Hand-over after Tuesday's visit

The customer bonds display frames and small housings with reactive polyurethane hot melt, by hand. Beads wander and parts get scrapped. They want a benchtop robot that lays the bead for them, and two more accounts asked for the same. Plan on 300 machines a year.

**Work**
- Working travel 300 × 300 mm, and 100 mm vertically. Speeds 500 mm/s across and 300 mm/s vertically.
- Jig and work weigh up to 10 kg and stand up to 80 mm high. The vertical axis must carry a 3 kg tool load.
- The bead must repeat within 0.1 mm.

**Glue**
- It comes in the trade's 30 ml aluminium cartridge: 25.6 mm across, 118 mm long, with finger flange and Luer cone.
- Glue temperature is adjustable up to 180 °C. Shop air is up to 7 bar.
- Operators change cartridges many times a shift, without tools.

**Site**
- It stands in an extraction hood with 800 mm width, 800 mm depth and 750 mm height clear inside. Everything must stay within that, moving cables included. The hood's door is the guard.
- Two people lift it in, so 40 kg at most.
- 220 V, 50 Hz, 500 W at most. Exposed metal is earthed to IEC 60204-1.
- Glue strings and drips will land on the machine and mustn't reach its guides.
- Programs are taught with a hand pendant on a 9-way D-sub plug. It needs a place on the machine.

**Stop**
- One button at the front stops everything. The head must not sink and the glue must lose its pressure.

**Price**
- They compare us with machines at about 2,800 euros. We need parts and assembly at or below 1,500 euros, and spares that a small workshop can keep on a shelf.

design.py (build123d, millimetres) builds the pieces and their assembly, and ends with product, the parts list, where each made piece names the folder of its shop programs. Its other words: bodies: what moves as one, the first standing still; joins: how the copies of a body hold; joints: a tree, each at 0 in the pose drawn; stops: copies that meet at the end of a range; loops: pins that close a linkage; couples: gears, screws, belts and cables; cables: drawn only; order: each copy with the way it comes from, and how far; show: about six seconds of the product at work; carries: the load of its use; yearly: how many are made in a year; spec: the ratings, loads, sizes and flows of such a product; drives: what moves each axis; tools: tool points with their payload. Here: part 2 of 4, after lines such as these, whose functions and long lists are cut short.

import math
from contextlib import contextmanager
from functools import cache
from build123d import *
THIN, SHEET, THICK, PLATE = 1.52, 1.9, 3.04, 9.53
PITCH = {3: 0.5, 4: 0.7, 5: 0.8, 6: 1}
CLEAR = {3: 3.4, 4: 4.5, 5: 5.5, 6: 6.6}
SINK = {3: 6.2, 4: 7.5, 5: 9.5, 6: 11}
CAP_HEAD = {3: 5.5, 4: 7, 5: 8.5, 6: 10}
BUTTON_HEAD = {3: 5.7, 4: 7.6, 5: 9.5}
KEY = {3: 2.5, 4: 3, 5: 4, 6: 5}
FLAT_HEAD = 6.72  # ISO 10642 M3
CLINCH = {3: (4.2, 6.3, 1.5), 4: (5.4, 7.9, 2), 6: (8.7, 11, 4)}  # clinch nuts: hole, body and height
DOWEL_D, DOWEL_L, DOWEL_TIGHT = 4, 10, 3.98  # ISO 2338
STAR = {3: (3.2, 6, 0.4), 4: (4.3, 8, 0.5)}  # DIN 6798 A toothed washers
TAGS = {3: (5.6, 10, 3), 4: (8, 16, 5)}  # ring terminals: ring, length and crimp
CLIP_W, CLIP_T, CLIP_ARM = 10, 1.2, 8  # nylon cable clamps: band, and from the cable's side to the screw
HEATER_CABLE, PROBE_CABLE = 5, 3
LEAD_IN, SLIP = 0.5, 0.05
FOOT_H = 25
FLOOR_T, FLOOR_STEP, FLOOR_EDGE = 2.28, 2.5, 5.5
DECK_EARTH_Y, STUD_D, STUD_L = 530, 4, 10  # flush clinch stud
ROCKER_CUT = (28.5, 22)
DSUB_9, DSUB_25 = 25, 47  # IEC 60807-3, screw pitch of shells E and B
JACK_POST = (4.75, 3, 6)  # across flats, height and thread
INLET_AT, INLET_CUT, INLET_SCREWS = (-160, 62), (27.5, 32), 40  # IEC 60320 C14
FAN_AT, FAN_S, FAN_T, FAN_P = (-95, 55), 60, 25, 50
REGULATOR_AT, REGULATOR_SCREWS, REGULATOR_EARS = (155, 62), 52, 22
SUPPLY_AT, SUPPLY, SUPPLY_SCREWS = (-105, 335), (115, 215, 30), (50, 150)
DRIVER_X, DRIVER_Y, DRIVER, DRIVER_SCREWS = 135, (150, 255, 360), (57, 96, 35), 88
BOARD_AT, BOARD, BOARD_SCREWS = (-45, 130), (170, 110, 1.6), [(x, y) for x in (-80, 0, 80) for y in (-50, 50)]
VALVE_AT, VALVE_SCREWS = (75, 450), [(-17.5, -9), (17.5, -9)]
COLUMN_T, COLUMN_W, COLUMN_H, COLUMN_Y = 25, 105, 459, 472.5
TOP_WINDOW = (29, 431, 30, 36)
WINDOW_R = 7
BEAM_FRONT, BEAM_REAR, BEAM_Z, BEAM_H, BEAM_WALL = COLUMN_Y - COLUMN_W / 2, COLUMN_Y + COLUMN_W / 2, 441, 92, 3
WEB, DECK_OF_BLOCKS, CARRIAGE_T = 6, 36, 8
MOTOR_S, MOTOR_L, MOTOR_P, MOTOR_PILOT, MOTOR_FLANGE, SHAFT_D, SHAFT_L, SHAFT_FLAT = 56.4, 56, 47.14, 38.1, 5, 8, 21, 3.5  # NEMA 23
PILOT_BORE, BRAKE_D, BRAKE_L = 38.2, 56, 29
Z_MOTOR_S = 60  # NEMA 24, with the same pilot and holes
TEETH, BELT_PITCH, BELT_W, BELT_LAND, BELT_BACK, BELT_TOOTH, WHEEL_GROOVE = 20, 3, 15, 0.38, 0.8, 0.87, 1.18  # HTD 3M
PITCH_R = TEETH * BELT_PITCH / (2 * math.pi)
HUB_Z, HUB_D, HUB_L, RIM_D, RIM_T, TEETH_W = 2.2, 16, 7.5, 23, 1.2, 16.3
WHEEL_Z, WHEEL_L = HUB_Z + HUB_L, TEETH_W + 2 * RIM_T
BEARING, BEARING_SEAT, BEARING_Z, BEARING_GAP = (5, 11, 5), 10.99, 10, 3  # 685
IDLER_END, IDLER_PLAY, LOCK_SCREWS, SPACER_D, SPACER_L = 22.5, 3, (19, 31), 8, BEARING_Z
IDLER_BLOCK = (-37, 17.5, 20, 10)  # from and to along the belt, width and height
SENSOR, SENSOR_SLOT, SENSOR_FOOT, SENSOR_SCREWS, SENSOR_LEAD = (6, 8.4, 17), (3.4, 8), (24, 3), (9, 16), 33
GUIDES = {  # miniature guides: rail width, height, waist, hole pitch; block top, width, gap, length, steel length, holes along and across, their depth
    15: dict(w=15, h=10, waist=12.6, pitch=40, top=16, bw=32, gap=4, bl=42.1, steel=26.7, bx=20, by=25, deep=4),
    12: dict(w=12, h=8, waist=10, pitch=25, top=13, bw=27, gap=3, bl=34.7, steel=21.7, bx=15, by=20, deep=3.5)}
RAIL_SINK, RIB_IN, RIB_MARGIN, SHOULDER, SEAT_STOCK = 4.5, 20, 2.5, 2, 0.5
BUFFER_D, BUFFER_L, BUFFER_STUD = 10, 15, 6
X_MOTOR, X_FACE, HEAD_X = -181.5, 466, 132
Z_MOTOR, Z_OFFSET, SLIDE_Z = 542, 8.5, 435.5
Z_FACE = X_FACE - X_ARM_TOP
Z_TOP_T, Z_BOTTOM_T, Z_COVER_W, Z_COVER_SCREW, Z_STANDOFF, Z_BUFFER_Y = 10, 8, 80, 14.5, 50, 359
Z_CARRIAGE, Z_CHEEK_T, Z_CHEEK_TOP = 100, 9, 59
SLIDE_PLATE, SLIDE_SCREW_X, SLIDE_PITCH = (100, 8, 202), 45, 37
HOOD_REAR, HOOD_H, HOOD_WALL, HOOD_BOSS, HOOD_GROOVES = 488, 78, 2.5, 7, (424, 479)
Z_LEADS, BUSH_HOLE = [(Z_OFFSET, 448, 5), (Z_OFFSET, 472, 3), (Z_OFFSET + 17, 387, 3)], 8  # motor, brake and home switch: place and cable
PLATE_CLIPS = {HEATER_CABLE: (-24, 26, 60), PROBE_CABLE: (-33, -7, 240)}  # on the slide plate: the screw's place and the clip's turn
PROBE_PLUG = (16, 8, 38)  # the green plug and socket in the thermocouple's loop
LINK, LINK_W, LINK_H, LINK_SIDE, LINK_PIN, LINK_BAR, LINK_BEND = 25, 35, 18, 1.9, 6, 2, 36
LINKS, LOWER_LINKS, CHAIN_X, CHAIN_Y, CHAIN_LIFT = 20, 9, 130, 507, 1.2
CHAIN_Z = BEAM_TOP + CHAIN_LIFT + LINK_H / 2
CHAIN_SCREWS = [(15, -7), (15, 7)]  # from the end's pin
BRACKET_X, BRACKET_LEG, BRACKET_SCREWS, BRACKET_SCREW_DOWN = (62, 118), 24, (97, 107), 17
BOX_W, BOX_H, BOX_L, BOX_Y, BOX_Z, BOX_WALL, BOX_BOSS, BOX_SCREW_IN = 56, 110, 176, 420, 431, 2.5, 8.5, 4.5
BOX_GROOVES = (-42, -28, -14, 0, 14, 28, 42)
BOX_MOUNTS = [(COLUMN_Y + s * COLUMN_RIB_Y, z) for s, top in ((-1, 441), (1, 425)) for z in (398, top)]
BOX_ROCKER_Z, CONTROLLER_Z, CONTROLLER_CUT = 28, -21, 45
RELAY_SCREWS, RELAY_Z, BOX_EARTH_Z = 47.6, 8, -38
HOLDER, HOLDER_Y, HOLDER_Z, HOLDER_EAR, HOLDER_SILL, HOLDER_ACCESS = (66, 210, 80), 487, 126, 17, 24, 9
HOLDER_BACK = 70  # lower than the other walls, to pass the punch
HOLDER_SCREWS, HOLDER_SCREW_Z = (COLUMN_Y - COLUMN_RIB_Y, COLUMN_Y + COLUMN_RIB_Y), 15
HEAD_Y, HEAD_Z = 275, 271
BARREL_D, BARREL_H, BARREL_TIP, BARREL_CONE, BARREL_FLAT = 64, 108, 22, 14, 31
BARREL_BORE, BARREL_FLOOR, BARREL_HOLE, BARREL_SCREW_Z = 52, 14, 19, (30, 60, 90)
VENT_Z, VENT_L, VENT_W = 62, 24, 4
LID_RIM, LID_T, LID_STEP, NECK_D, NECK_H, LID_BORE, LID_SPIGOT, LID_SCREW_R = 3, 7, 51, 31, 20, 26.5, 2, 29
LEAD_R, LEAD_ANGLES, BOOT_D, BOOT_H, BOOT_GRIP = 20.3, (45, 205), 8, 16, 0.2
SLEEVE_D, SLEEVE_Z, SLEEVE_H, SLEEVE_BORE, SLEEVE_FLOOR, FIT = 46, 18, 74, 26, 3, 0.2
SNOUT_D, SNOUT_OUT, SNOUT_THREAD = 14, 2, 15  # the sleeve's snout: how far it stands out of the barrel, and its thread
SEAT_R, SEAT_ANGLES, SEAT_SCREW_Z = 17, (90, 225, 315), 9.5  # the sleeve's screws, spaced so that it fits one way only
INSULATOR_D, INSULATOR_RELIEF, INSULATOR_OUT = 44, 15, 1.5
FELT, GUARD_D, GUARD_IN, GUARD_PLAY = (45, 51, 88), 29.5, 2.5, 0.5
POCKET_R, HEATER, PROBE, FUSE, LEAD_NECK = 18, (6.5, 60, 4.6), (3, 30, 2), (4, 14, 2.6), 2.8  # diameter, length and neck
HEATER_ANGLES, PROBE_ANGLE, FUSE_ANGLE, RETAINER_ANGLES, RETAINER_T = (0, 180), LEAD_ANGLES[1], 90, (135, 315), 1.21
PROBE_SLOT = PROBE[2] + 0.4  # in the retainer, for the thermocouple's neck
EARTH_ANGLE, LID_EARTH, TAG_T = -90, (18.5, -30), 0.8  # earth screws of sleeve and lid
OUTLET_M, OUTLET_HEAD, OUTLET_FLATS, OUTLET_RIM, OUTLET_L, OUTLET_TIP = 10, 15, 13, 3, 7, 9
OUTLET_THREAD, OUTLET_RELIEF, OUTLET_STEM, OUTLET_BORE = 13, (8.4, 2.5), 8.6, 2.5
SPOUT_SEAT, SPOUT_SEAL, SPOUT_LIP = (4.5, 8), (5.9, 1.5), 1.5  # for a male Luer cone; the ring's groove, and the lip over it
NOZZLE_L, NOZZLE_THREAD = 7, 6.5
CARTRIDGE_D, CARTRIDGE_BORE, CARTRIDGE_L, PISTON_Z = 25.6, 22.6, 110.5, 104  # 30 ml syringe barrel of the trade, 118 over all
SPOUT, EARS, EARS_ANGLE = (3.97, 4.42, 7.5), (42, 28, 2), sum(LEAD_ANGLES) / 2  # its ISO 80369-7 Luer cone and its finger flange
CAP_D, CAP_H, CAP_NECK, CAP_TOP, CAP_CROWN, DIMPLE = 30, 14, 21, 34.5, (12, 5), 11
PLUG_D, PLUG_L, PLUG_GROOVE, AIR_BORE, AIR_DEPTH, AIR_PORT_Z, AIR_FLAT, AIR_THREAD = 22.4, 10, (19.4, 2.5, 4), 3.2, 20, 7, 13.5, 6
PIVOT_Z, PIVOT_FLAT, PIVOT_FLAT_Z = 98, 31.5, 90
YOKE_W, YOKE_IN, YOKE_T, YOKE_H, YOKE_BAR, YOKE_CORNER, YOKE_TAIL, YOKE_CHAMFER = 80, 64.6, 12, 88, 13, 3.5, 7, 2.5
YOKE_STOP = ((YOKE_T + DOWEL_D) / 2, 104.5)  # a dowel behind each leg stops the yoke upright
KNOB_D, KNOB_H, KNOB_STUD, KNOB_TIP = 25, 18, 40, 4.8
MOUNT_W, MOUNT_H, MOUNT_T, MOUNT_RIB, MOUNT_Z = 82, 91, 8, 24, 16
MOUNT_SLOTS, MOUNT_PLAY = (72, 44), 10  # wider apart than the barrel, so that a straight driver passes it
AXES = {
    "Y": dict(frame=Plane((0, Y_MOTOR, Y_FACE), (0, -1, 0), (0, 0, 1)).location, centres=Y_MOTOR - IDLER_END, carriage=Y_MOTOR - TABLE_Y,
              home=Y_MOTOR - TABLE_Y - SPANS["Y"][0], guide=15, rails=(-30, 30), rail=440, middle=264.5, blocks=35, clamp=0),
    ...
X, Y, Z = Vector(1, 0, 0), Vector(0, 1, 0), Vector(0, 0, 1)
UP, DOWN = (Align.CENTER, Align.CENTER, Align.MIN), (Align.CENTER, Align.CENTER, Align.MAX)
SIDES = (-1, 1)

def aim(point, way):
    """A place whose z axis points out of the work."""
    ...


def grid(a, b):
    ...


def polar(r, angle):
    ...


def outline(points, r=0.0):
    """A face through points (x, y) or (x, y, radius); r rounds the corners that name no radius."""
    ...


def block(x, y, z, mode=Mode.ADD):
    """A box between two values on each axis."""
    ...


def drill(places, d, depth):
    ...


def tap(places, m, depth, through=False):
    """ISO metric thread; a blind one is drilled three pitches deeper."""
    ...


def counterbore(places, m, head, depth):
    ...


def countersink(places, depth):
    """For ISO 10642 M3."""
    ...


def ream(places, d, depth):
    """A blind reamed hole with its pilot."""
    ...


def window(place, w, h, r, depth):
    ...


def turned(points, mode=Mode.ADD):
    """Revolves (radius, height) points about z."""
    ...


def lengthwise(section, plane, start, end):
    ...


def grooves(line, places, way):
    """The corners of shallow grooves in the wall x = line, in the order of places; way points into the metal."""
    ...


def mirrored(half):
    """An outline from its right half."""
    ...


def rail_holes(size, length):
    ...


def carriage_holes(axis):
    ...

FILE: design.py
def make_z_carriage():
    """Passes through the slots in the Z unit's sides; its cheeks reach round the cover."""
    half, top = Z_CARRIAGE / 2, DECK_OF_BLOCKS + CARRIAGE_T
    with BuildPart() as carriage:
        block((-half, half), (-half - Z_OFFSET, half - Z_OFFSET), (DECK_OF_BLOCKS, Z_CHEEK_TOP))
        block((-half, half), (Z_CHEEK_T - half - Z_OFFSET, half - Z_CHEEK_T - Z_OFFSET), (top, Z_CHEEK_TOP), Mode.SUBTRACT)
        carriage_holes("Z")
        tap([(k * SLIDE_PITCH, s * SLIDE_SCREW_X - Z_OFFSET, Z_CHEEK_TOP) for k in (-1, 0, 1) for s in SIDES], 4, 10)
    return carriage.part


SLIDE_Y = Z_FACE - Z_CHEEK_TOP
MOUNT_SCREWS = [(x, HEAD_Z + MOUNT_Z + MOUNT_H / 2 + z - SLIDE_Z) for x, z in grid(*MOUNT_SLOTS)]


def make_slide_plate():
    w, t, h = SLIDE_PLATE
    front = lambda places: [aim((x, -t, z), -Y) for x, z in places]
    with BuildPart() as plate:
        block((-w / 2, w / 2), (-t, 0), (Z_CARRIAGE / 2 - h, Z_CARRIAGE / 2))
        fillet(plate.edges().filter_by(Axis.Y), 1)
        counterbore(front([(s * SLIDE_SCREW_X, k * SLIDE_PITCH) for k in (-1, 0, 1) for s in SIDES]), 4, 4, t)
        tap(front(MOUNT_SCREWS + [(s * SLIDE_SCREW_X, -2 * SLIDE_PITCH) for s in SIDES] + [(x, z) for x, z, turn in PLATE_CLIPS.values()]), 4, t, through=True)
    return plate.part


def chain_headings(travel=0):
    """How far each link has turned out of the lower run when X has moved by travel; the bend rolls at half that speed."""
    def turned_by(s):  # the integral of the heading over s links of the bend
        span = 180 / LINK_BEND
        return LINK_BEND * (min(max(s, 0), span) ** 2 / 2 + span * max(s - span, 0))
    start = LOWER_LINKS - travel / (2 * LINK)
    return [turned_by(k + 1 - start) - turned_by(k - start) for k in range(LINKS)]


def chain_pins():
    pins = [Vector(CHAIN_X, CHAIN_Y, CHAIN_Z)]
    for heading in chain_headings():
        along, up = polar(LINK, heading)
        pins.append(pins[-1] + Vector(-along, 0, up))
    return pins


PINS = chain_pins()
SHELF_Z = PINS[-1].Z - LINK_H / 2 - CHAIN_LIFT


def make_chain_bracket():
    deep = CHAIN_Y + LINK_W / 2 - HOOD_REAR
    with BuildPart() as bracket:
        lengthwise(outline([(0, 0, 2 * SHEET), (deep, 0), (deep, -SHEET), (SHEET, -SHEET, SHEET), (SHEET, -BRACKET_LEG), (0, -BRACKET_LEG)]), Plane.YZ, 0, BRACKET_X[1] - BRACKET_X[0])
        drill([aim((x - BRACKET_X[0], SHEET, -BRACKET_SCREW_DOWN), Y) for x in BRACKET_SCREWS], CLEAR[3], SHEET)
        drill([(PINS[-1].X + u - BRACKET_X[0], CHAIN_Y + v - HOOD_REAR, 0) for u, v in CHAIN_SCREWS], CLEAR[3], SHEET)
    return bracket.part


# ---- Side box and holder ----

def box_section(side):
    """One half of the ribbed case; the seam lies on x = 0."""
    half, top = BOX_W / 2, BOX_H / 2
    inside = [(0, top, 0), (0, top - BOX_WALL, 0), (half - BOX_BOSS, top - BOX_WALL), (half - BOX_BOSS, top - BOX_BOSS, 2), (half - BOX_WALL, top - BOX_BOSS)]
    points = [(half, top, 2), *inside, *[(p[0], -p[1], *p[2:]) for p in inside[::-1]], (half, -top, 2), *grooves(half, BOX_GROOVES, -1)]
    return outline([(side * p[0], *p[1:]) for p in points], 0.5)


BOX_SCREWS = grid(BOX_W - 2 * BOX_SCREW_IN, BOX_H - 2 * BOX_SCREW_IN)


def box_half(side):
    with BuildPart() as half:
        lengthwise(box_section(side), Plane.XZ, -BOX_L, 0)
        tap([aim((x, y, z), way) for y, way in ((0, -Y), (BOX_L, Y)) for x, z in BOX_SCREWS if x * side > 0], 3, 7.5)
    return half.part


def make_box_lid():
    return box_half(1)


def make_box_base():
    y, z, w, h = TOP_WINDOW
    wall = BOX_WALL - BOX_W / 2
    with BuildPart() as base:
        add(box_half(-1))
        drill([aim((wall, y - BOX_Y, z - BOX_Z), X) for y, z in BOX_MOUNTS], CLEAR[4], BOX_WALL)
        drill([aim((wall, X_FACE + IDLER_BLOCK[3] / 2 - BOX_Y, BEAM_Z - BOX_Z), X)], SINK[4], BOX_WALL)  # the key's way to the X belt's tension screw
        window(Plane.YZ.offset(wall).location * Pos(COLUMN_Y + y - BOX_Y, FOOT_H + z - BOX_Z), w, h, WINDOW_R, BOX_WALL)
    return base.part


def box_plate():
    with BuildPart() as plate:
        with BuildSketch():
            RectangleRounded(BOX_W, BOX_H, 2)
        extrude(amount=-SHEET)
        drill(BOX_SCREWS, CLEAR[3], SHEET)
    return plate.part


def make_box_front():
    with BuildPart() as plate:
        add(box_plate())
        window(Pos(0, BOX_ROCKER_Z), *ROCKER_CUT, 0.3, SHEET)
        window(Pos(0, CONTROLLER_Z), CONTROLLER_CUT, CONTROLLER_CUT, 0.3, SHEET)
    return plate.part


def make_box_rear():
    with BuildPart() as plate:
        add(box_plate())
        drill([(0, RELAY_Z + s * RELAY_SCREWS / 2) for s in SIDES], CLINCH[4][0], SHEET)
        drill([(0, BOX_EARTH_Z)], CLEAR[4], SHEET)
    return plate.part


def make_holder():
    """An open tray for the teach pendant, with notched ends for its cord, cut low along the column."""
    w, length, h = HOLDER
    bend, gap = 2 * SHEET, 1
    edge = outline([(0, h), (0, 0, bend), (bend + gap, 0), (bend + gap, SHEET), (SHEET, SHEET, SHEET), (SHEET, h)])
    walls = [(Pos(0, 0, 0), length), (Pos(w, 0, 0) * Rot(0, 0, 180), length), (Pos(w / 2, -length / 2, 0) * Rot(0, 0, 90), w), (Pos(w / 2, length / 2, 0) * Rot(0, 0, -90), w)]
    with BuildPart() as holder:
        block((bend + gap, w - bend - gap), (bend + gap - length / 2, length / 2 - bend - gap), (0, SHEET))
        for place, span in walls:
            extrude(place * (Plane.XZ * edge), amount=span / 2 - bend - gap, both=True)
        window(Plane.XZ.offset(length / 2).location * Pos(w / 2, h), w - 2 * HOLDER_EAR, 2 * (h - HOLDER_SILL), 6, length)
        window(Plane.YZ.offset(SHEET).location * Pos(COLUMN_Y - HOLDER_Y, h), COLUMN_W, 2 * (h - HOLDER_SILL), 6, SHEET)
        block((0, SHEET), (-length / 2, length / 2), (HOLDER_BACK, h), Mode.SUBTRACT)
        fillet([e for e in holder.edges() if abs(e.length - SHEET) < 0.01 and e.center().Z > HOLDER_BACK - 0.01], 3)
        drill([aim((SHEET, y - HOLDER_Y, HOLDER_SCREW_Z), X) for y in HOLDER_SCREWS], CLEAR[4], SHEET)
        drill([aim((w, y - HOLDER_Y, HOLDER_SCREW_Z), X) for y in HOLDER_SCREWS], HOLDER_ACCESS, SHEET)  # the driver's way
    return holder.part


# ---- Head ----

LID_SCREWS = [polar(LID_SCREW_R, 45 + 90 * k) for k in range(4)]
SEAT_SCREWS = [polar(SEAT_R, angle) for angle in SEAT_ANGLES]
BARREL_OUTSIDE = [(BARREL_TIP / 2, 0), (BARREL_D / 2, BARREL_CONE), (BARREL_D / 2, BARREL_H)]
BARREL_INSIDE = [(BARREL_BORE / 2 + LEAD_IN, BARREL_H), (BARREL_BORE / 2, BARREL_H - LEAD_IN), (BARREL_BORE / 2, BARREL_FLOOR), (BARREL_HOLE / 2, BARREL_FLOOR), (BARREL_HOLE / 2, 0)]


def make_barrel():
    r = BARREL_D / 2
    with BuildPart() as barrel:
        turned(BARREL_OUTSIDE + BARREL_INSIDE)
        block((-r, r), (BARREL_FLAT, r + 1), (0, BARREL_H), Mode.SUBTRACT)
        for s in SIDES:
            block((s * PIVOT_FLAT, s * (r + 1)), (-r, r), (PIVOT_FLAT_Z, BARREL_H), Mode.SUBTRACT)
        window(Plane.XZ.offset(r).location * Pos(0, VENT_Z), VENT_L, VENT_W, VENT_W / 2, r / 2)
        tap([aim((0, BARREL_FLAT, z), Y) for z in BARREL_SCREW_Z], 4, 7, through=True)
        tap([aim((s * PIVOT_FLAT, 0, PIVOT_Z), s * X) for s in SIDES], 5, 7, through=True)
        drill([aim((s * r, *YOKE_STOP), s * X) for s in SIDES], DOWEL_TIGHT, r / 3)
        tap([(x, y, BARREL_H) for x, y in LID_SCREWS], 3, 8.5)
        counterbore([aim((x, y, 0), -Z) for x, y in SEAT_SCREWS], 3, SEAT_SCREW_Z, BARREL_FLOOR)
    return barrel.part


INSULATOR_T, INSULATOR_END, COLLAR_R = SLEEVE_Z - BARREL_FLOOR, -BARREL_FLOOR - INSULATOR_OUT, (BARREL_HOLE - SLIP) / 2
INSULATOR_OUTSIDE = [(COLLAR_R - LEAD_IN, INSULATOR_END), (COLLAR_R, INSULATOR_END + LEAD_IN), (COLLAR_R, 0), (INSULATOR_D / 2, 0), (INSULATOR_D / 2, INSULATOR_T)]
INSULATOR_INSIDE = [(SNOUT_D / 2, INSULATOR_T), (SNOUT_D / 2, 0), (INSULATOR_RELIEF / 2, -LEAD_IN), (INSULATOR_RELIEF / 2, INSULATOR_END)]


def make_insulator():
    """A hard flanged bush that centres the sleeve's snout in the barrel's floor; the three screws press it with 3 MPa."""
    with BuildPart() as bush:
        turned(INSULATOR_OUTSIDE + INSULATOR_INSIDE)
        drill([(x, y, INSULATOR_T) for x, y in SEAT_SCREWS], CLEAR[3], INSULATOR_T)
    return bush.part


SNOUT_END, SNOUT_R = -SLEEVE_Z - SNOUT_OUT, (SNOUT_D - SLIP) / 2
SLEEVE_OUTSIDE = [(SNOUT_R - LEAD_IN, SNOUT_END), (SNOUT_R, SNOUT_END + LEAD_IN), (SNOUT_R, 0), (SLEEVE_D / 2 - 1, 0), (SLEEVE_D / 2, 1), (SLEEVE_D / 2, SLEEVE_H)]
SLEEVE_INSIDE = [(SLEEVE_BORE / 2 + LEAD_IN, SLEEVE_H), (SLEEVE_BORE / 2, SLEEVE_H - LEAD_IN), (SLEEVE_BORE / 2, SLEEVE_FLOOR), ((OUTLET_M - 1) / 2, SLEEVE_FLOOR),
                 ((OUTLET_M - 1) / 2, SNOUT_END + SNOUT_THREAD), (OUTLET_M / 2, SNOUT_END + SNOUT_THREAD), (OUTLET_M / 2, SNOUT_END)]


def make_heated_sleeve():
    """Three stainless screws hold it down, key it and bond it to the barrel; its snout carries the heat to the outlet."""
    top = lambda *angles: [(*polar(POCKET_R, angle), SLEEVE_H) for angle in angles]
    with BuildPart() as sleeve:
        turned(SLEEVE_OUTSIDE + SLEEVE_INSIDE)
        tap([aim((x, y, 0), -Z) for x, y in SEAT_SCREWS], 3, 8.5)
        ream(top(*HEATER_ANGLES), HEATER[0], HEATER[1] + 0.3)
        drill(top(PROBE_ANGLE), PROBE[0] + 0.1, PROBE[1] + 0.3)
        drill(top(FUSE_ANGLE), FUSE[0] + 0.2, FUSE[1] + 0.3)
        tap(top(*RETAINER_ANGLES, EARTH_ANGLE), 3, 6.5)
    return sleeve.part


def make_heater_retainer():
    """The thermocouple's body and lead are both thicker than its neck, which goes in from the rim by a slot."""
    at = lambda *angles: [(*polar(POCKET_R, angle), RETAINER_T) for angle in angles]
    with BuildPart() as ring:
        Cylinder(SLEEVE_D / 2 - 0.5, RETAINER_T, align=UP)
        drill([(0, 0, RETAINER_T)], LID_BORE + 0.5, RETAINER_T)
        for angles, d in ((HEATER_ANGLES, HEATER[2] + 0.4), ((FUSE_ANGLE,), FUSE[2] + 0.4), ((*RETAINER_ANGLES, EARTH_ANGLE), CLEAR[3])):
            drill(at(*angles), d, RETAINER_T)
        window(Rot(0, 0, PROBE_ANGLE) * Pos(SLEEVE_D / 2, 0, RETAINER_T), SLEEVE_D - 2 * POCKET_R + PROBE_SLOT, PROBE_SLOT, PROBE_SLOT / 2, RETAINER_T)
    return ring.part


GUARD_Z = SLEEVE_Z + SLEEVE_H + RETAINER_T
GUARD_H = round(BARREL_H - LID_SPIGOT + GUARD_IN - GUARD_PLAY - GUARD_Z, 1)
GUARD_OUTSIDE = [(GUARD_D / 2 - LEAD_IN, GUARD_H), (GUARD_D / 2, GUARD_H - LEAD_IN), (GUARD_D / 2, 0)]
GUARD_INSIDE = [(LID_BORE / 2, 0), (LID_BORE / 2, GUARD_H - 0.3), (LID_BORE / 2 + 0.3, GUARD_H)]


def make_lead_guard():
    """Stands on the retainer and reaches into the lid: it shuts the mains leads off from the cartridge's way."""
    with BuildPart() as guard:
        turned(GUARD_OUTSIDE + GUARD_INSIDE)
    return guard.part


LID_BELOW = [((BARREL_BORE - FIT) / 2 - LEAD_IN, -LID_SPIGOT), ((BARREL_BORE - FIT) / 2, LEAD_IN - LID_SPIGOT), ((BARREL_BORE - FIT) / 2, 0), (BARREL_D / 2, 0)]
LID_ABOVE = [(BARREL_D / 2, LID_RIM - LEAD_IN), (BARREL_D / 2 - LEAD_IN, LID_RIM), (LID_STEP / 2, LID_RIM), (LID_STEP / 2, LID_T - LEAD_IN), (LID_STEP / 2 - LEAD_IN, LID_T),
             (NECK_D / 2, LID_T), (NECK_D / 2, NECK_H - LEAD_IN), (NECK_D / 2 - LEAD_IN, NECK_H)]
LID_INSIDE = [(LID_BORE / 2 + LEAD_IN, NECK_H), (LID_BORE / 2, NECK_H - LEAD_IN), (LID_BORE / 2, GUARD_IN - LID_SPIGOT),
              ((GUARD_D + FIT) / 2, GUARD_IN - LID_SPIGOT), ((GUARD_D + FIT) / 2, -LID_SPIGOT)]


def make_barrel_lid():
    with BuildPart() as lid:
        turned(LID_BELOW + LID_ABOVE + LID_INSIDE)
        drill([(x, y, LID_RIM) for x, y in LID_SCREWS], CLEAR[3], LID_RIM)
        drill([(*polar(LEAD_R, angle), LID_T) for angle in LEAD_ANGLES], BOOT_D - 0.2, LID_T + LID_SPIGOT)
        tap([aim((*polar(*LID_EARTH), -LID_SPIGOT), -Z)], 3, 5.6)  # earth screw
    return lid.part


OUTLET_TOP = SLEEVE_FLOOR - SNOUT_END
OUTLET_NOSE = [(OUTLET_TIP / 2, -OUTLET_L), (OUTLET_HEAD / 2, -OUTLET_RIM), (OUTLET_HEAD / 2, 0)]
OUTLET_SHANK = [(OUTLET_M / 2, 0), (OUTLET_M / 2, OUTLET_THREAD - 0.7), (OUTLET_STEM / 2, OUTLET_THREAD), (OUTLET_STEM / 2, OUTLET_TOP - 0.3), (OUTLET_STEM / 2 - 0.3, OUTLET_TOP)]


def make_outlet():
    """Screws into the sleeve's snout, M10 x 1, metal on metal. Its ring lies in a closed groove, and comes out with it from below."""
    with BuildPart() as outlet:
        turned([(0, -OUTLET_L), *OUTLET_NOSE, *OUTLET_SHANK, (0, OUTLET_TOP)])
        with Locations((0, 0, OUTLET_RELIEF[1])):  # thread relief
            Cylinder(OUTLET_M / 2, OUTLET_RELIEF[1], align=DOWN, mode=Mode.SUBTRACT)
            Cylinder(OUTLET_RELIEF[0] / 2, OUTLET_RELIEF[1], align=DOWN)
        for d, depth in (SPOUT_SEAT, (OUTLET_BORE, OUTLET_TOP + OUTLET_L)):
            drill([(0, 0, OUTLET_TOP)], d, depth)
        drill([(0, 0, OUTLET_TOP - SPOUT_LIP)], *SPOUT_SEAL)
        with Locations((0, 0, OUTLET_TOP)):
            Cone(SPOUT_SEAT[0] / 2, SPOUT_SEAT[0] / 2 + LEAD_IN, LEAD_IN, align=DOWN, mode=Mode.SUBTRACT)
        tap([aim((0, 0, -OUTLET_L), -Z)], 4, NOZZLE_THREAD)
        for s in SIDES:
            block((s * OUTLET_FLATS / 2, s * OUTLET_HEAD), (-OUTLET_HEAD, OUTLET_HEAD), (-OUTLET_L, 0), Mode.SUBTRACT)
    return outlet.part


CAP_BELOW = [(PLUG_D / 2 - 0.6, -PLUG_L), (PLUG_D / 2, 1.5 - PLUG_L), (PLUG_D / 2, 0), (CAP_D / 2, 0)]
CAP_ABOVE = [(CAP_D / 2, CAP_H - 1.5), (CAP_D / 2 - 1.5, CAP_H), (CAP_NECK / 2, CAP_H), (CAP_NECK / 2, CAP_TOP - CAP_CROWN[1]), (CAP_CROWN[0] / 2, CAP_TOP)]


def make_air_cap():
    """Plugs the cartridge's mouth; the cone in its crown leads the knob's stud to the middle."""
    root, width, below = PLUG_GROOVE
    with BuildPart() as cap:
        turned([(0, -PLUG_L), *CAP_BELOW, *CAP_ABOVE, (0, CAP_TOP)])
        turned([(root / 2, -below), (CAP_D, -below), (CAP_D, -below - width), (root / 2, -below - width)], Mode.SUBTRACT)
        with Locations((0, 0, CAP_TOP)):
            Cone(0, DIMPLE / 2, DIMPLE / 2, align=DOWN, mode=Mode.SUBTRACT)
        drill([aim((0, 0, -PLUG_L), -Z)], AIR_BORE, AIR_DEPTH)
        block((-CAP_D, CAP_D), (AIR_FLAT, CAP_D), (0, CAP_H), Mode.SUBTRACT)
        tap([aim((0, AIR_FLAT, AIR_PORT_Z), Y)], 5, AIR_THREAD)
        drill([aim((0, AIR_FLAT, AIR_PORT_Z), Y)], 5 - PITCH[5], AIR_FLAT)
    return cap.part


def yoke_outline():
    return outline(mirrored([(YOKE_W / 2, YOKE_H, 2), (YOKE_W / 2, -YOKE_TAIL, 0), (YOKE_IN / 2, -YOKE_TAIL, 0), (YOKE_IN / 2, YOKE_H - YOKE_BAR, YOKE_CORNER)]))


def make_yoke():
    """Swings on two steel sleeves that are screwed to the barrel; the origin lies on their axis."""
    with BuildPart() as yoke:
        lengthwise(yoke_outline(), Plane.XZ, -YOKE_T / 2, YOKE_T / 2)
        chamfer(yoke.edges().filter_by(Axis.X).group_by(Axis.Z)[0], YOKE_CHAMFER)  # the tails pass the stop dowels
        drill([aim((s * YOKE_W / 2, 0, 0), s * X) for s in SIDES], SPACER_D + 0.1, (YOKE_W - YOKE_IN) / 2)
        tap([(0, 0, YOKE_H)], 6, YOKE_BAR, through=True)
    return yoke.part


MOUNT_DEEP, MOUNT_SINK = SLIDE_Y - SLIDE_PLATE[1] - HEAD_Y - BARREL_FLAT, 5.8


def make_head_bracket():
    """Of laminate, so that the barrel's heat stays out of the slide."""
    with BuildPart() as bracket:
        block((-MOUNT_W / 2, MOUNT_W / 2), (-MOUNT_T, 0), (-MOUNT_H / 2, MOUNT_H / 2))
        block((-MOUNT_RIB / 2, MOUNT_RIB / 2), (-MOUNT_DEEP, -MOUNT_T), (-MOUNT_H / 2, MOUNT_H / 2))
        for x, z in grid(*MOUNT_SLOTS):
            window(Plane.XZ.offset(MOUNT_T).location * Pos(x, z), CLEAR[4], MOUNT_PLAY + CLEAR[4], CLEAR[4] / 2, MOUNT_T)
        counterbore([aim((0, 0, z - MOUNT_Z - MOUNT_H / 2), Y) for z in BARREL_SCREW_Z], 4, MOUNT_SINK, MOUNT_DEEP)
    return bracket.part


def make_motion_board():
    with BuildPart() as board:
        with BuildSketch():
            RectangleRounded(*BOARD[:2], 2)
        extrude(amount=BOARD[2])
        drill([(x, y, BOARD[2]) for x, y in BOARD_SCREWS], 3.2, BOARD[2])
    return board.part


# ---- Bought parts ----

def hexagon(af, z, height, mode=Mode.ADD):
    extrude(Pos(0, 0, z) * Face(Wire.make_polygon([polar(af / math.sqrt(3), 60 * k) for k in range(6)])), amount=height, dir=Z, mode=mode)


def rod(d, z0, z1, mode=Mode.ADD):
    with Locations((0, 0, min(z0, z1))):
        Cylinder(d / 2, abs(z1 - z0), align=UP, mode=mode)


@cache
def make_screw(standard, m, length):
    """The face that bears on the work lies on z = 0; a countersunk or set screw's top does."""
    shank = [(0, -length), (m / 2 - 0.6 * PITCH[m], -length), (m / 2, 0.6 * PITCH[m] - length)]
    with BuildPart() as screw:
        if standard == "ISO4762":
            turned([*shank, (m / 2, 0), (CAP_HEAD[m] / 2, 0), (CAP_HEAD[m] / 2, 0.9 * m), (0.45 * CAP_HEAD[m], m), (0, m)])
            hexagon(KEY[m], 0.45 * m, m, Mode.SUBTRACT)
        elif standard == "ISO7380":
            r = BUTTON_HEAD[m] / 2
            turned([*shank, (m / 2, 0), (r, 0), (r, 0.08 * m), (0.9 * r, 0.22 * m), (0.45 * r, 0.55 * m), (0, 0.55 * m)])
            hexagon(0.62 * m, 0.2 * m, m, Mode.SUBTRACT)
        elif standard == "ISO10642":
            turned([*shank, (m / 2, (m - FLAT_HEAD) / 2), (FLAT_HEAD / 2, 0), (0, 0)])
            hexagon(2, -1.3, 2, Mode.SUBTRACT)
        else:
            turned([*shank, (m / 2, 0), (0, 0)])
            hexagon(m / 2, -0.4 * length, length, Mode.SUBTRACT)
    return screw.part


@cache
def make_ring(bore, outside, length):
    """Washers, spacers and clinch standoffs."""
    with BuildPart() as ring:
        rod(outside, 0, length)
        rod(bore, 0, length, Mode.SUBTRACT)
    return ring.part


@cache
def make_nut(bore, af, length):
    with BuildPart() as nut:
        hexagon(af, 0, length)
        rod(bore, 0, length, Mode.SUBTRACT)
    return nut.part


@cache
def make_standoff(length):
    """M4, 7 across flats, tapped 10 deep from each end."""
    with BuildPart() as standoff:
        rod(1.18 * 7, 0, length)
        chamfer(standoff.edges().filter_by(GeomType.CIRCLE), 0.08 * 7)
        with BuildSketch():
            RegularPolygon(7 / 2, 6, major_radius=False, rotation=30)
        extrude(amount=length, mode=Mode.INTERSECT)
        for start in (0, length - 10):
            rod(4, start, start + 10, Mode.SUBTRACT)
    return standoff.part


@cache
def make_lock_nut():
    """ISO 10511 M3."""
    with BuildPart() as nut:
        hexagon(5.5, 0, 2.4)
        turned([(0, 2.4), (2.6, 2.4), (2.2, 4), (0, 4)])
        rod(3, 0, 4, Mode.SUBTRACT)
    return nut.part


@cache
def make_dowel():
    with BuildPart() as pin:
        rod(DOWEL_D, 0, DOWEL_L)
        chamfer(pin.edges().filter_by(GeomType.CIRCLE), 0.4)
    return pin.part


@cache
def make_clinch_nut(m):
    shank, body, height = CLINCH[m]
    with BuildPart() as nut:
        rod(body, 0, height)
        rod(shank, -0.9, 0)
        rod(m, -0.9, height, Mode.SUBTRACT)
    return nut.part


@cache
def make_slot_nut():
    with BuildPart() as nut:
        lengthwise(outline(mirrored([(2.95, 0.9), (2.95, 0), (5.3, 0), (5.3, -3.2), (3.5, -5)])), Plane.YZ, -6, 11)
        rod(6, -5, 0.9, Mode.SUBTRACT)
    return nut.part


FOOT_SEAT, FOOT_L = 7, FOOT_H + FLOOR_STEP - FLOOR_T


@cache
def make_foot():
    with BuildPart() as foot:
        turned([(3.2, 0), (19, 0), (16, -FOOT_L, 2), (6.5, -FOOT_L), (6.5, -FOOT_SEAT), (3.2, -FOOT_SEAT)])
    return foot.part


@cache
def make_buffer():
    with BuildPart() as buffer:
        turned([(0, -BUFFER_STUD), (2, -BUFFER_STUD), (2, 0), (BUFFER_D / 2, 0), (BUFFER_D / 2, BUFFER_L, 1), (0, BUFFER_L)])
    return buffer.part


def rail_section(size, play):
    g = GUIDES[size]
    w, n, h = g["w"] / 2 + play, g["waist"] / 2 + play, g["h"]
    return outline(mirrored([(w, -play), (w, 0.45 * h), (n, 0.58 * h), (n, 0.68 * h), (w, 0.8 * h), (w, 0.95 * h + play), (w - 0.05 * h, h + play)]))


@cache
def make_rail(axis):
    size, length = AXES[axis]["guide"], AXES[axis]["rail"]
    with BuildPart() as rail:
        lengthwise(rail_section(size, 0), Plane.YZ, -length / 2, length / 2)
        places = [(x, 0, GUIDES[size]["h"]) for x in rail_holes(size, length)]
        drill(places, 3.5, GUIDES[size]["h"])
        drill(places, 6, RAIL_SINK)
    return rail.part


@cache
def make_guide_block(size):
    g = GUIDES[size]
    with BuildPart() as carriage:
        block((-g["steel"] / 2, g["steel"] / 2), (-g["bw"] / 2, g["bw"] / 2), (g["gap"], g["top"]))
        block((-g["bl"] / 2, g["bl"] / 2), (0.4 - g["bw"] / 2, g["bw"] / 2 - 0.4), (g["gap"], g["top"] - 0.6))  # end caps with wipers
        extrude(Plane.YZ * rail_section(size, 0.06), amount=g["bl"], both=True, mode=Mode.SUBTRACT)
        drill([(x, y, g["top"]) for x, y in grid(g["bx"], g["by"])], 3, g["deep"])
    return carriage.part


@cache
def make_motor(brake):
    half, corners = (Z_MOTOR_S if brake else MOTOR_S) / 2, grid(MOTOR_P, MOTOR_P)
    with BuildPart() as motor:
        block((-half, half), (-half, half), (-MOTOR_L, 0))
        chamfer(motor.edges().filter_by(Axis.Z), 4)
        for x, y in corners:  # room for the screws' heads
            block((x - math.copysign(4.8, x), 2 * x), (y - math.copysign(4.8, y), 2 * y), (-MOTOR_L, -MOTOR_FLANGE), Mode.SUBTRACT)
        drill(corners, 5.1, MOTOR_FLANGE)
        rod(MOTOR_PILOT, 0, 1.6)
        rod(SHAFT_D + 0.1, -MOTOR_L + 4, 1.6, Mode.SUBTRACT)
        rod(38.4, -MOTOR_L + 14, -10, Mode.SUBTRACT)  # the stator's bore
        if brake:
            rod(BRAKE_D, -MOTOR_L - BRAKE_L, -MOTOR_L)
    return motor.part


@cache
def make_rotor():
    with BuildPart() as rotor:
        rod(SHAFT_D, -MOTOR_L + 4.1, SHAFT_L)
        chamfer(rotor.edges().group_by(Axis.Z)[-1], LEAD_IN)
        rod(38, -MOTOR_L + 14.1, -10.1)
        block((-SHAFT_D, SHAFT_D), (SHAFT_FLAT, SHAFT_D), (3, SHAFT_L), Mode.SUBTRACT)
    return rotor.part


def toothed_wheel():
    with BuildSketch(Plane.XY.offset(WHEEL_Z + RIM_T)) as teeth:
        Circle(PITCH_R - BELT_LAND)
        with PolarLocations(PITCH_R - BELT_LAND, TEETH):
            Circle(WHEEL_GROOVE, mode=Mode.SUBTRACT)
    extrude(teeth.sketch, amount=TEETH_W)
    rod(RIM_D, WHEEL_Z, WHEEL_Z + RIM_T)
    rod(RIM_D, WHEEL_Z + WHEEL_L - RIM_T, WHEEL_Z + WHEEL_L)


SET_SCREW_Z = HUB_Z + HUB_L / 2

@cache
def make_pulley():
    with BuildPart() as pulley:
        toothed_wheel()
        rod(HUB_D, HUB_Z, WHEEL_Z)
        rod(SHAFT_D + 0.02, HUB_Z, WHEEL_Z + WHEEL_L, Mode.SUBTRACT)
        drill([aim(way * HUB_D / 2 + Z * SET_SCREW_Z, way) for way in (X, Y)], 4, HUB_D / 2)
    return pulley.part


@cache
def make_idler():
    shoulder = BEARING_Z + BEARING[2]
    with BuildPart() as idler:
        toothed_wheel()
        rod(BEARING_SEAT, WHEEL_Z, shoulder, Mode.SUBTRACT)
        rod(BEARING[1] - 1.4, shoulder, shoulder + BEARING_GAP, Mode.SUBTRACT)
        rod(BEARING_SEAT, shoulder + BEARING_GAP, WHEEL_Z + WHEEL_L, Mode.SUBTRACT)
    return idler.part


@cache
def make_bearing_outer():
    bore, outside, width = BEARING
    with BuildPart() as ring:
        turned([(3.5, 0.3), (4.7, 0.3), (4.7, 0), (outside / 2, 0), (outside / 2, width), (4.7, width), (4.7, width - 0.3), (3.5, width - 0.3)])
    return ring.part


def make_belt(axis):
    """Endless, drawn round its pulleys; a tooth lies where the clamped run leaves the motor's pulley."""
    centres, land = AXES[axis]["centres"], PITCH_R - BELT_LAND
    half_turn = math.pi * PITCH_R

    def along(s, r):
        s %= 2 * (centres + half_turn)
        end = s >= centres + half_turn
        s -= end * (centres + half_turn)
        x, y = (s, -r) if s < centres else (centres + r * math.sin((s - centres) / PITCH_R), -r * math.cos((s - centres) / PITCH_R))
        return (centres - x, -y, -BELT_W / 2) if end else (x, y, -BELT_W / 2)
    tooth = [(-BELT_TOOTH, 0), (-0.5, 0.95), (0.5, 0.95), (BELT_TOOTH, 0)]
    inside = Wire.make_polygon([along(k * BELT_PITCH + u, land - depth) for k in range(round(2 * centres / BELT_PITCH) + TEETH) for u, depth in tooth])
    with BuildSketch(Plane.XY.offset(-BELT_W / 2)) as back:
        with Locations((centres / 2, 0)):
            SlotCenterToCenter(centres, 2 * (PITCH_R + BELT_BACK))
    with BuildPart() as belt:
        extrude(Face(back.sketch.face().outer_wire(), [inside]), amount=BELT_W, dir=Z)
    return belt.part


@cache
def make_home_switch():
    length, w, h = SENSOR
    with BuildPart() as switch:
        block((-length / 2, length / 2), (-w / 2, w / 2), (0, h))
        block((-length / 2, SENSOR_FOOT[0] - length / 2), (-w / 2, w / 2), (0, SENSOR_FOOT[1]))
        block((-length, length), (-SENSOR_SLOT[0] / 2, SENSOR_SLOT[0] / 2), (h - SENSOR_SLOT[1], h), Mode.SUBTRACT)
        drill([(x, 0, SENSOR_FOOT[1]) for x in SENSOR_SCREWS], 3.2, SENSOR_FOOT[1])
    return switch.part


@cache
def make_chain_link(eyes=True, pins=True):
    """Eyes at x = 0 and pins one pitch on. An end piece has only one of them, and a floor with two screw holes."""
    half, r, start, end = LINK_W / 2, LINK_H / 2, 0.38 * LINK, 0.62 * LINK
    floor = -r - CHAIN_LIFT
    with BuildPart() as link:
        for s in SIDES:
            outer, inner = (s * half, s * (half - LINK_SIDE)), (s * (half - LINK_SIDE - 0.2), s * (half - 2 * LINK_SIDE - 0.2))
            block((start, end), (outer[0], inner[1]), (-r, r))
            block((0 if eyes else 4, start), outer if eyes else (outer[0], inner[1]), (-r, r))
            block((end, LINK if pins else LINK - 4), inner if pins else (outer[0], inner[1]), (-r, r))
            if eyes:
                with Locations(aim((0, outer[0], 0), s * Y)):
                    rod(LINK_H, -LINK_SIDE, 0)
                    rod(LINK_PIN + 0.2, -LINK_SIDE, 0, Mode.SUBTRACT)
            if pins:
                with Locations(aim((LINK, inner[0], 0), s * Y)):
                    rod(LINK_H, -LINK_SIDE, 0)
                    rod(LINK_PIN, 0, LINK_SIDE)
        if eyes and pins:
            for s in SIDES:
                block((start, end), (-half, half), (s * r, s * (r - LINK_BAR)))
        else:
            block((10, LINK - 4) if eyes else (4, LINK - 10), (-half, half), (floor, LINK_BAR - r))
            countersink([(u if eyes else LINK - u, v, LINK_BAR - r) for u, v in CHAIN_SCREWS], LINK_BAR + CHAIN_LIFT)
    return link.part


@cache
def make_rocker_housing():
    """Snaps into a panel of 1 to 3."""
    w, h = ROCKER_CUT
    with BuildPart() as housing:
        with BuildSketch():
            RectangleRounded(31, 25, 1)
        extrude(amount=2.2)
        with BuildSketch():
            RectangleRounded(w - 0.3, h - 0.3, 1.3)
        extrude(amount=-17)
        for s in SIDES:
            lengthwise(outline([(s * (w / 2 - 0.3), -2.55), (s * (w / 2 + 0.6), -2.55), (s * (w / 2 - 0.3), -11)]), Plane.XZ, -4.8, 4.8)
        block((1.15 - w / 2, w / 2 - 1.15), (0.85 - h / 2, h / 2 - 0.85), (-5, 3), Mode.SUBTRACT)
        with Locations(*[(x, s * 5.5, -17) for x in (0, 10) for s in SIDES]):
            Box(0.8, 6.3, 9, align=DOWN)
    return housing.part


@cache
def make_rocker():
    w, h = ROCKER_CUT
    with BuildPart() as rocker:
        lengthwise(outline([(1.2 - w / 2, -5), (w / 2 - 1.2, -5), (w / 2 - 1.2, 2.6), (0, 2.8), (1.2 - w / 2, 6)]), Plane.XZ, 0.9 - h / 2, h / 2 - 0.9)
    return rocker.part


def make_stop_body():
    with BuildPart() as body:
        turned([(0, -20), (11, -20), (11, 0), (14.75, 0), (14.75, 9), (13, 11), (0, 11)])
    return body.part


def make_stop_head():
    with BuildPart() as head:
        turned([(0, 11), (9, 11), (9, 15), (15, 16), (15, 27, 3), (0, 30)])
    return head.part


def make_stop_contacts():
    with BuildPart() as contacts:
        block((-19, 19), (-10, 10), (-47, -20))
        block((-19, 19), (-0.3, 0.3), (-47, -26), Mode.SUBTRACT)
        drill([aim((x, y, -47), -Z) for x, y in grid(26, 10)], 6, 2)
    return contacts.part


@cache
def make_push_button():
    with BuildPart() as button:
        turned([(0, -30), (8.5, -30), (8.5, -16), (9.5, -16), (9.5, 0), (11, 0), (11, 1), (9.5, 2), (7.6, 2), (7.6, 0.5), (7.2, 0.5), (7.2, 2.3), (0, 2.3)])
        with Locations((-4.75, 0, -30), (4.75, 0, -30)):
            Box(0.5, 2.8, 6, align=DOWN)
    return button.part


def make_d_sub(pitch):
    """Mounted behind the panel, by the threads in its flange."""
    w = pitch - 8.6
    with BuildPart() as socket:
        block((-pitch / 2 - 3, pitch / 2 + 3), (-6.25, 6.25), (-3.5, 0))
        extrude(outline([(-w / 2, 4), (w / 2, 4), (w / 2 - 1.4, -4), (1.4 - w / 2, -4)], 2), amount=6)
        block((-w / 2, w / 2), (-5, 5), (-10, -3.5))
        drill([(s * pitch / 2, 0) for s in SIDES], 3, 3.5)
        count = 5 if pitch == DSUB_9 else 13
        drill([((k - (n - 1) / 2) * 2.77, y, 6) for n, y in ((count, 1.42), (count - 1, -1.42)) for k in range(n)], 1.1, 4)
    return socket.part


def make_inlet():
    with BuildPart() as inlet:
        extrude(outline(mirrored([(15.5, 18), (25, 4), (25, -4), (15.5, -18)]), 2), amount=3)
        with BuildSketch():
            RectangleRounded(INLET_CUT[0] - 0.4, INLET_CUT[1] - 0.4, 1.5)
        extrude(amount=-40)
        extrude(Pos(0, 5, 3) * outline(mirrored([(7.5, 8.2), (12.2, 3.5), (12.2, -8.2)])), amount=-17, mode=Mode.SUBTRACT)
        block((-11, 11), (-14, -6.5), (2, 3), Mode.SUBTRACT)  # fuse drawer
        with Locations((-7, 3, -14), (7, 3, -14), (0, 7, -14)):
            Box(2, 4, 14, align=UP)
        with Locations((-7, 0, -40), (7, 0, -40), (0, 10, -40)):
            Box(0.8, 6.3, 8, align=DOWN)
        countersink([(s * INLET_SCREWS / 2, 0, 3) for s in SIDES], 3)
    return inlet.part


def make_fan():
    with BuildPart() as fan:
        with BuildSketch():
            RectangleRounded(FAN_S, FAN_S, 4)
            Circle(28.5, mode=Mode.SUBTRACT)
        extrude(amount=FAN_T)
        drill([(x, y, FAN_T) for x, y in grid(FAN_P, FAN_P)], 4.3, FAN_T)
        rod(31, 0, FAN_T - 2)
        with PolarLocations(22, 3, 90):
            Box(15, 3, 3, align=UP)
        with PolarLocations(21, 7):
            with Locations(Location((0, 0, 13), (50, 0, 0))):
                Box(13, 17, 1)
    return fan.part


def make_power_supply():
    """The terminals lie at -y."""
    w, length, h = SUPPLY
    with BuildPart() as supply:
        block((-w / 2, w / 2), (-length / 2, length / 2), (0, h))
        block((-w / 2 + 1, w / 2 - 1), (-length / 2, 17 - length / 2), (8, h), Mode.SUBTRACT)
        block((-44, 44), (2 - length / 2, 15 - length / 2), (8, 18))
        with Locations((0, 8.5 - length / 2, 18)):
            with GridLocations(9.5, 0, 10, 1):
                Box(1.2, 13, 4, align=UP)
        with Locations((0, 10, h)):
            with GridLocations(45, 12, 2, 13):
                Box(36, 4, 2, mode=Mode.SUBTRACT)  # vents
        drill([aim((x, y, 0), -Z) for x, y in grid(*SUPPLY_SCREWS)], 4, 4.5)
    return supply.part


@cache
def make_driver_case():
    w, length, h = DRIVER
    with BuildPart() as case:
        block((-w / 2, w / 2), (-length / 2, length / 2), (0, 3))
        block((-w / 2, w / 2), (9 - length / 2, length / 2 - 9), (3, h))
        with Locations((0, 0, h)):
            with GridLocations(6, 0, 8, 1):
                Box(3.5, length, 16, mode=Mode.SUBTRACT)  # heat sink
        drill([(0, s * DRIVER_SCREWS / 2, 3) for s in SIDES], CLEAR[4], 3)
    return case.part


@cache
def make_driver_terminals():
    """Two six-way plugs: signals in front, motor and supply behind."""
    with BuildPart() as plugs:
        for s in SIDES:
            block((-DRIVER[0] / 2 - 12, -DRIVER[0] / 2), (s * 6, s * 37), (5, 20))
            drill([(-DRIVER[0] / 2 - 6, s * (8.8 + 5.08 * k), 20) for k in range(6)], 3.6, 3)
    return plugs.part


G18 = 9.728  # ISO 228 G1/8
VALVE_PORTS = [(0, -13.5), (-8, 13.5), (8, 13.5)]  # outlet, supply, exhaust


def make_valve():
    with BuildPart() as valve:
        block((-27, 34), (-13.5, 13.5), (0, 18))
        block((34, 60), (-13, 13), (0, 22))  # coil
        block((38, 58), (-35, -13), (2, 20))  # its plug
        drill([(x, y, 18) for x, y in VALVE_SCREWS], 3.3, 18)
        for x, y in VALVE_PORTS:
            drill([aim((x, y, 9), Y * math.copysign(1, y))], G18, 8)
            drill([aim((x, y, 9), Y * math.copysign(1, y))], 4, 15)
        with Locations(Location((0, 0, 9), (0, 90, 0))):
            Cylinder(2.5, 22, mode=Mode.SUBTRACT)
    return valve.part


@cache
def make_fitting(thread, length, af, tube):
    """Straight push-in fitting; the tube goes in from +z."""
    with BuildPart() as fitting:
        rod(thread, -length, 0)
        hexagon(af, 0, 4)
        rod(tube + 5.6, 4, 14.5)
        rod(tube + 4, 14.5, 16.7)
        rod(2.5, -length, 16.7, Mode.SUBTRACT)
        rod(tube + 0.2, 2, 16.7, Mode.SUBTRACT)
    return fitting.part


def make_silencer():
    with BuildPart() as silencer:
        rod(G18, -6, 0)
        hexagon(11, 0, 3)
        turned([(0, 3), (5, 3), (3.5, 16), (0, 16)])
    return silencer.part


def make_regulator():
    """Filter regulator with bowl, knob and gauge, on its bracket; the bracket's back lies on y = 0, the ports along x."""
    with BuildPart() as regulator:
        block((-REGULATOR_SCREWS / 2 - 6, REGULATOR_SCREWS / 2 + 6), (0, 2), (-10, 29))
        block((-20, 20), (2, 42), (-14, 14))
        with Locations((0, 22, 0)):
            rod(28, 14, 40)
            rod(32, -50, -14)
            rod(9, -58, -50)
        with Locations(aim((0, 42, 0), Y)):
            rod(12, 0, 8)
            rod(40, 8, 28)
        drill([aim((s * REGULATOR_SCREWS / 2, 2, REGULATOR_EARS), Y) for s in SIDES], CLEAR[4], 2)
        drill([aim((s * 20, 22, 0), s * X) for s in SIDES], G18, 8)
        drill([aim((20, 22, 0), X)], 4, 40)
    return regulator.part


def make_gland():
    with BuildPart() as gland:
        turned([(3.25, -8), (6, -8), (6, 5.5), (8.4, 5.5), (8.4, 16), (8, 17.1), (6, 22), (3.25, 22)])
        hexagon(15, 0, 3.5)
        rod(6.5, 0, 3.5, Mode.SUBTRACT)
    return gland.part


def make_grommet(w, h, length):
    """Lines a cable window of w x h; its flange lies on z = 0."""
    with BuildPart() as grommet:
        for grown, amount in ((2.5, 1.5), (0.1, -length)):
            with BuildSketch():
                RectangleRounded(w + 2 * grown, h + 2 * grown, WINDOW_R + grown)
            extrude(amount=amount)
        window(Pos(0, 0, 1.5), w - 2, h - 2, WINDOW_R - 1, length + 1.5)
    return grommet.part


@cache
def make_lead_bush(cable):
    with BuildPart() as bush:
        turned([(cable / 2 + 0.1, -Z_TOP_T), (BUSH_HOLE / 2 + 0.1, -Z_TOP_T), (BUSH_HOLE / 2 + 0.1, 0), (BUSH_HOLE / 2 + 1.5, 0), (BUSH_HOLE / 2 + 1, 1.5), (cable / 2 + 0.1, 1.5)])
    return bush.part


@cache
def make_earth_tag(m):
    ring, length, crimp = TAGS[m]
    with BuildPart() as tag:
        rod(ring, 0, TAG_T)
        block((0, length), (-0.4 * crimp, 0.4 * crimp), (0, TAG_T))
        block((length / 2, length), (-crimp / 2, crimp / 2), (0, crimp))
        rod(STAR[m][0], 0, TAG_T, Mode.SUBTRACT)
    return tag.part


@cache
def make_stud():
    with BuildPart() as stud:
        rod(STUD_D, 0, STUD_L)
        chamfer(stud.edges().sort_by(Axis.Z)[-1], 0.45)
    return stud.part


@cache
def make_jack_post():
    af, height, length = JACK_POST
    with BuildPart() as post:
        hexagon(af, 0, height)
        rod(3, -length, 0)
        rod(2.85, 0.3, height, Mode.SUBTRACT)  # 4-40 UNC
    return post.part


def clip_axis(cable):
    """Where the cable lies in its clamp, whose screw stands on the origin."""
    return -cable / 2 - CLIP_ARM, cable / 2 + CLIP_T


@cache
def make_cable_clamp(cable):
    x, z = clip_axis(cable)
    with BuildPart() as clip:
        with BuildSketch(Plane.XZ):
            with Locations((x, 0)):
                Rectangle(CLIP_W / 2 - x, 2 * CLIP_T, align=Align.MIN)
            with Locations((x, z)):
                Circle(z)
                Circle(cable / 2, mode=Mode.SUBTRACT)
        extrude(amount=CLIP_W / 2, both=True)
        fillet(clip.edges().filter_by(Axis.Z).group_by(Axis.X)[-1], 0.4 * CLIP_W)
        rod(4.4, 0, 2 * CLIP_T, Mode.SUBTRACT)
    return clip.part


def make_probe_plug():
    """Plug and socket as mated, along z."""
    w, t, length = PROBE_PLUG
    with BuildPart() as pair:
        Box(w, t, length)
        chamfer(pair.edges().filter_by(Axis.Y), 3)
        drill([aim((0, 0, s * length / 2), s * Z) for s in SIDES], PROBE_CABLE + 0.2, 4)
    return pair.part


def make_controller():
    with BuildPart() as case:
        block((-24, 24), (-24, 24), (0, 11))
        chamfer(case.edges().group_by(Axis.Z)[-1], 1.5)
        block((-20.5, 20.5), (-9, 21.5), (10.4, 11), Mode.SUBTRACT)
        with Locations((0, -17, 11)):
            with GridLocations(10, 0, 4, 1):
                Box(8, 5, 1.2)
        block((-22.2, 22.2), (-22.2, 22.2), (-84, 0))
        with Locations((0, 0, -84)):
            with GridLocations(35, 6.2, 2, 6):
                Box(8, 5.3, 8, mode=Mode.SUBTRACT)  # terminals
    return case.part


def make_controller_clamp():
    with BuildPart() as clamp:
        block((-23.9, 23.9), (-23.9, 23.9), (-SHEET - 10, -SHEET))
        block((-22.25, 22.25), (-22.25, 22.25), (-SHEET - 10, -SHEET), Mode.SUBTRACT)
    return clamp.part


def make_controller_display(row):
    with BuildPart() as display:
        with Locations((0, (14, -1)[row], 10.4)):
            with GridLocations(8.5, 0, 4, 1):
                Box(6, (9, 11)[row], 0.2, align=UP)
                Box(3, (5, 7)[row], 0.2, align=UP, mode=Mode.SUBTRACT)
    return display.part


def make_solid_state_relay():
    with BuildPart() as relay:
        block((-22.5, 22.5), (-30, 30), (0, 23))
        for s in SIDES:
            block((-5, 5), (s * 19, s * 30), (3, 23), Mode.SUBTRACT)
            for side in SIDES:
                block((side * 7.5, side * 18.5), (s * 18, s * 30), (14, 23), Mode.SUBTRACT)
                with Locations((side * 13, s * 24, 14)):
                    Cylinder(3.5, 3, align=UP)
        drill([(0, s * RELAY_SCREWS / 2, 3) for s in SIDES], CLEAR[4], 3)
    return relay.part


@cache
def make_insert(d, length, neck):
    """Heater, thermocouple or thermal fuse; its leads leave by a neck, which stands on z = 0."""
    with BuildPart() as insert:
        rod(d - 0.04, -length, 0)
        chamfer(insert.edges().sort_by(Axis.Z)[0], 0.3)
        rod(neck, 0, LEAD_NECK)
    return insert.part


@cache
def make_lead_boot(cable):
    """Grips its cable, and has a lip under the lid."""
    bore, r, under = (cable - BOOT_GRIP) / 2, BOOT_D / 2, -LID_T - LID_SPIGOT
    with BuildPart() as boot:
        turned([(bore, under - 1.5), (r - 0.5, under - 1.5), (r + 0.4, under), (r, under), (r, 0), (r + 0.5, 0), (bore + 1, BOOT_H), (bore, BOOT_H)])
    return boot.part


def make_nozzle():
    with BuildPart() as nozzle:
        turned([(1, 5), (2, 5), (2, 0), (3, 0), (3, -2.5), (0.6, -NOZZLE_L), (0.25, -NOZZLE_L), (1, -2.5)])
        hexagon(6.5, -2.5, 2.5)
        rod(2, -2.5, 0, Mode.SUBTRACT)
    return nozzle.part


def make_cartridge():
    """It is drawn out by its finger flange."""
    r, bore = CARTRIDGE_D / 2, CARTRIDGE_BORE / 2
    tip, root, length = SPOUT
    with BuildPart() as tube:
        with BuildSketch(Plane.XY.offset(CARTRIDGE_L)):
            SlotOverall(*EARS[:2], rotation=EARS_ANGLE)
            Circle(bore, mode=Mode.SUBTRACT)
        extrude(amount=-EARS[2])
        turned([(1.1, -length), (tip / 2, -length), (root / 2, 0), (5, 0), (r, 5), (r, CARTRIDGE_L), (bore, CARTRIDGE_L), (bore, 6), (1.1, 1.5)])
    return tube.part


def make_piston():
    r = CARTRIDGE_BORE / 2
    with BuildPart() as piston:
        turned([(0, -5), (r, 0), (r, 10), (r - 1.2, 10), (r - 1.2, 1), (0, -3.5)])
    return piston.part


def make_o_ring(bore, cord):
    with BuildPart() as ring:
        Torus((bore + cord) / 2, cord / 2)
    return ring.part


def make_knob():
    with BuildPart() as knob:
        turned([(0, -KNOB_STUD), (KNOB_TIP / 2, -KNOB_STUD), (3, 3 - KNOB_TIP / 2 - KNOB_STUD), (3, 0), (5.5, 0), (6.5, 8), (KNOB_D / 2, 11), (KNOB_D / 2, KNOB_H, 2), (0, KNOB_H)])
        with PolarLocations(KNOB_D / 2 + 2.2, 7):
            rod(8, 0, KNOB_H, Mode.SUBTRACT)
    return knob.part


# ---- Where every copy stands, in the order of assembly ----
# Set screws, pivot screws and the screws of rails, blocks, idlers and belt clamps get medium threadlocker, which isn't listed as a join

PLACES, BODIES, JOINS, STEPS = {}, {"frame": []}, [], [[]]
SCREW_NAMES = {"ISO4762": "Cap screw", "ISO7380": "Button screw", "ISO10642": "Countersunk screw", "ISO4026": "Set screw"}
SCREWS = {}


def fit(piece, places, body="frame"):
    """Notes copies of a piece and the body that they move with, and gives their names."""
    places, known = places if isinstance(places, list) else [places], PLACES.setdefault(piece, [])
    names = [f"{piece}-{len(known) + k + 1}" for k in range(len(places))]
    known += places
    BODIES.setdefault(body, []).extend(names)
    return names


def step(names, way=None, travel=0, **how):
    STEPS[-1].append({"put": names, **({"from": [round(v, 4) for v in way], "travel": travel} if travel else how)})
    return names


def put(piece, places, way=None, travel=0, body="frame"):
    return step(fit(piece, places, body), way, travel)


@contextmanager
def group(name, way=None, travel=0, **how):
    """What is put inside is built at a bench, and then goes in as one."""
    STEPS.append([])
    yield
    steps = STEPS.pop()
    STEPS[-1].append({"group": name, "steps": steps})
    step([f"@{name}"], way, travel, **how)


def out_of(place):
    return Plane(place).z_dir


def screw(standard, m, length, places, body="frame", deep=0, stainless=False):
    """One step for each way that the screws look; deep is how far their heads lie in."""
    piece = f"{SCREW_NAMES[standard]} M{m}x{length}"
    SCREWS[piece] = {"bought": f"{standard} M{m}x{length}", "finish": "stainless steel" if stainless else "blackened steel"}
    ways = {}
    for place in places:
        ways.setdefault(tuple(round(v, 4) + 0 for v in out_of(place)), []).append(place)
    for way, alike in ways.items():
        put(piece, alike, way, length + deep + 5, body)


def bonding_screw(standard, length, places, body="frame", deep=0, stainless=False):
    """M3 in a bare thread, on a toothed washer that bites through the coat."""
    put("Toothed washer M3", places, out_of(places[0]), deep + 5, body)
    screw(standard, 3, length, [place * Pos(0, 0, STAR[3][2]) for place in places], body, deep, stainless)


def join(how, names, other):
    JOINS.extend([name, other, how] for name in names)
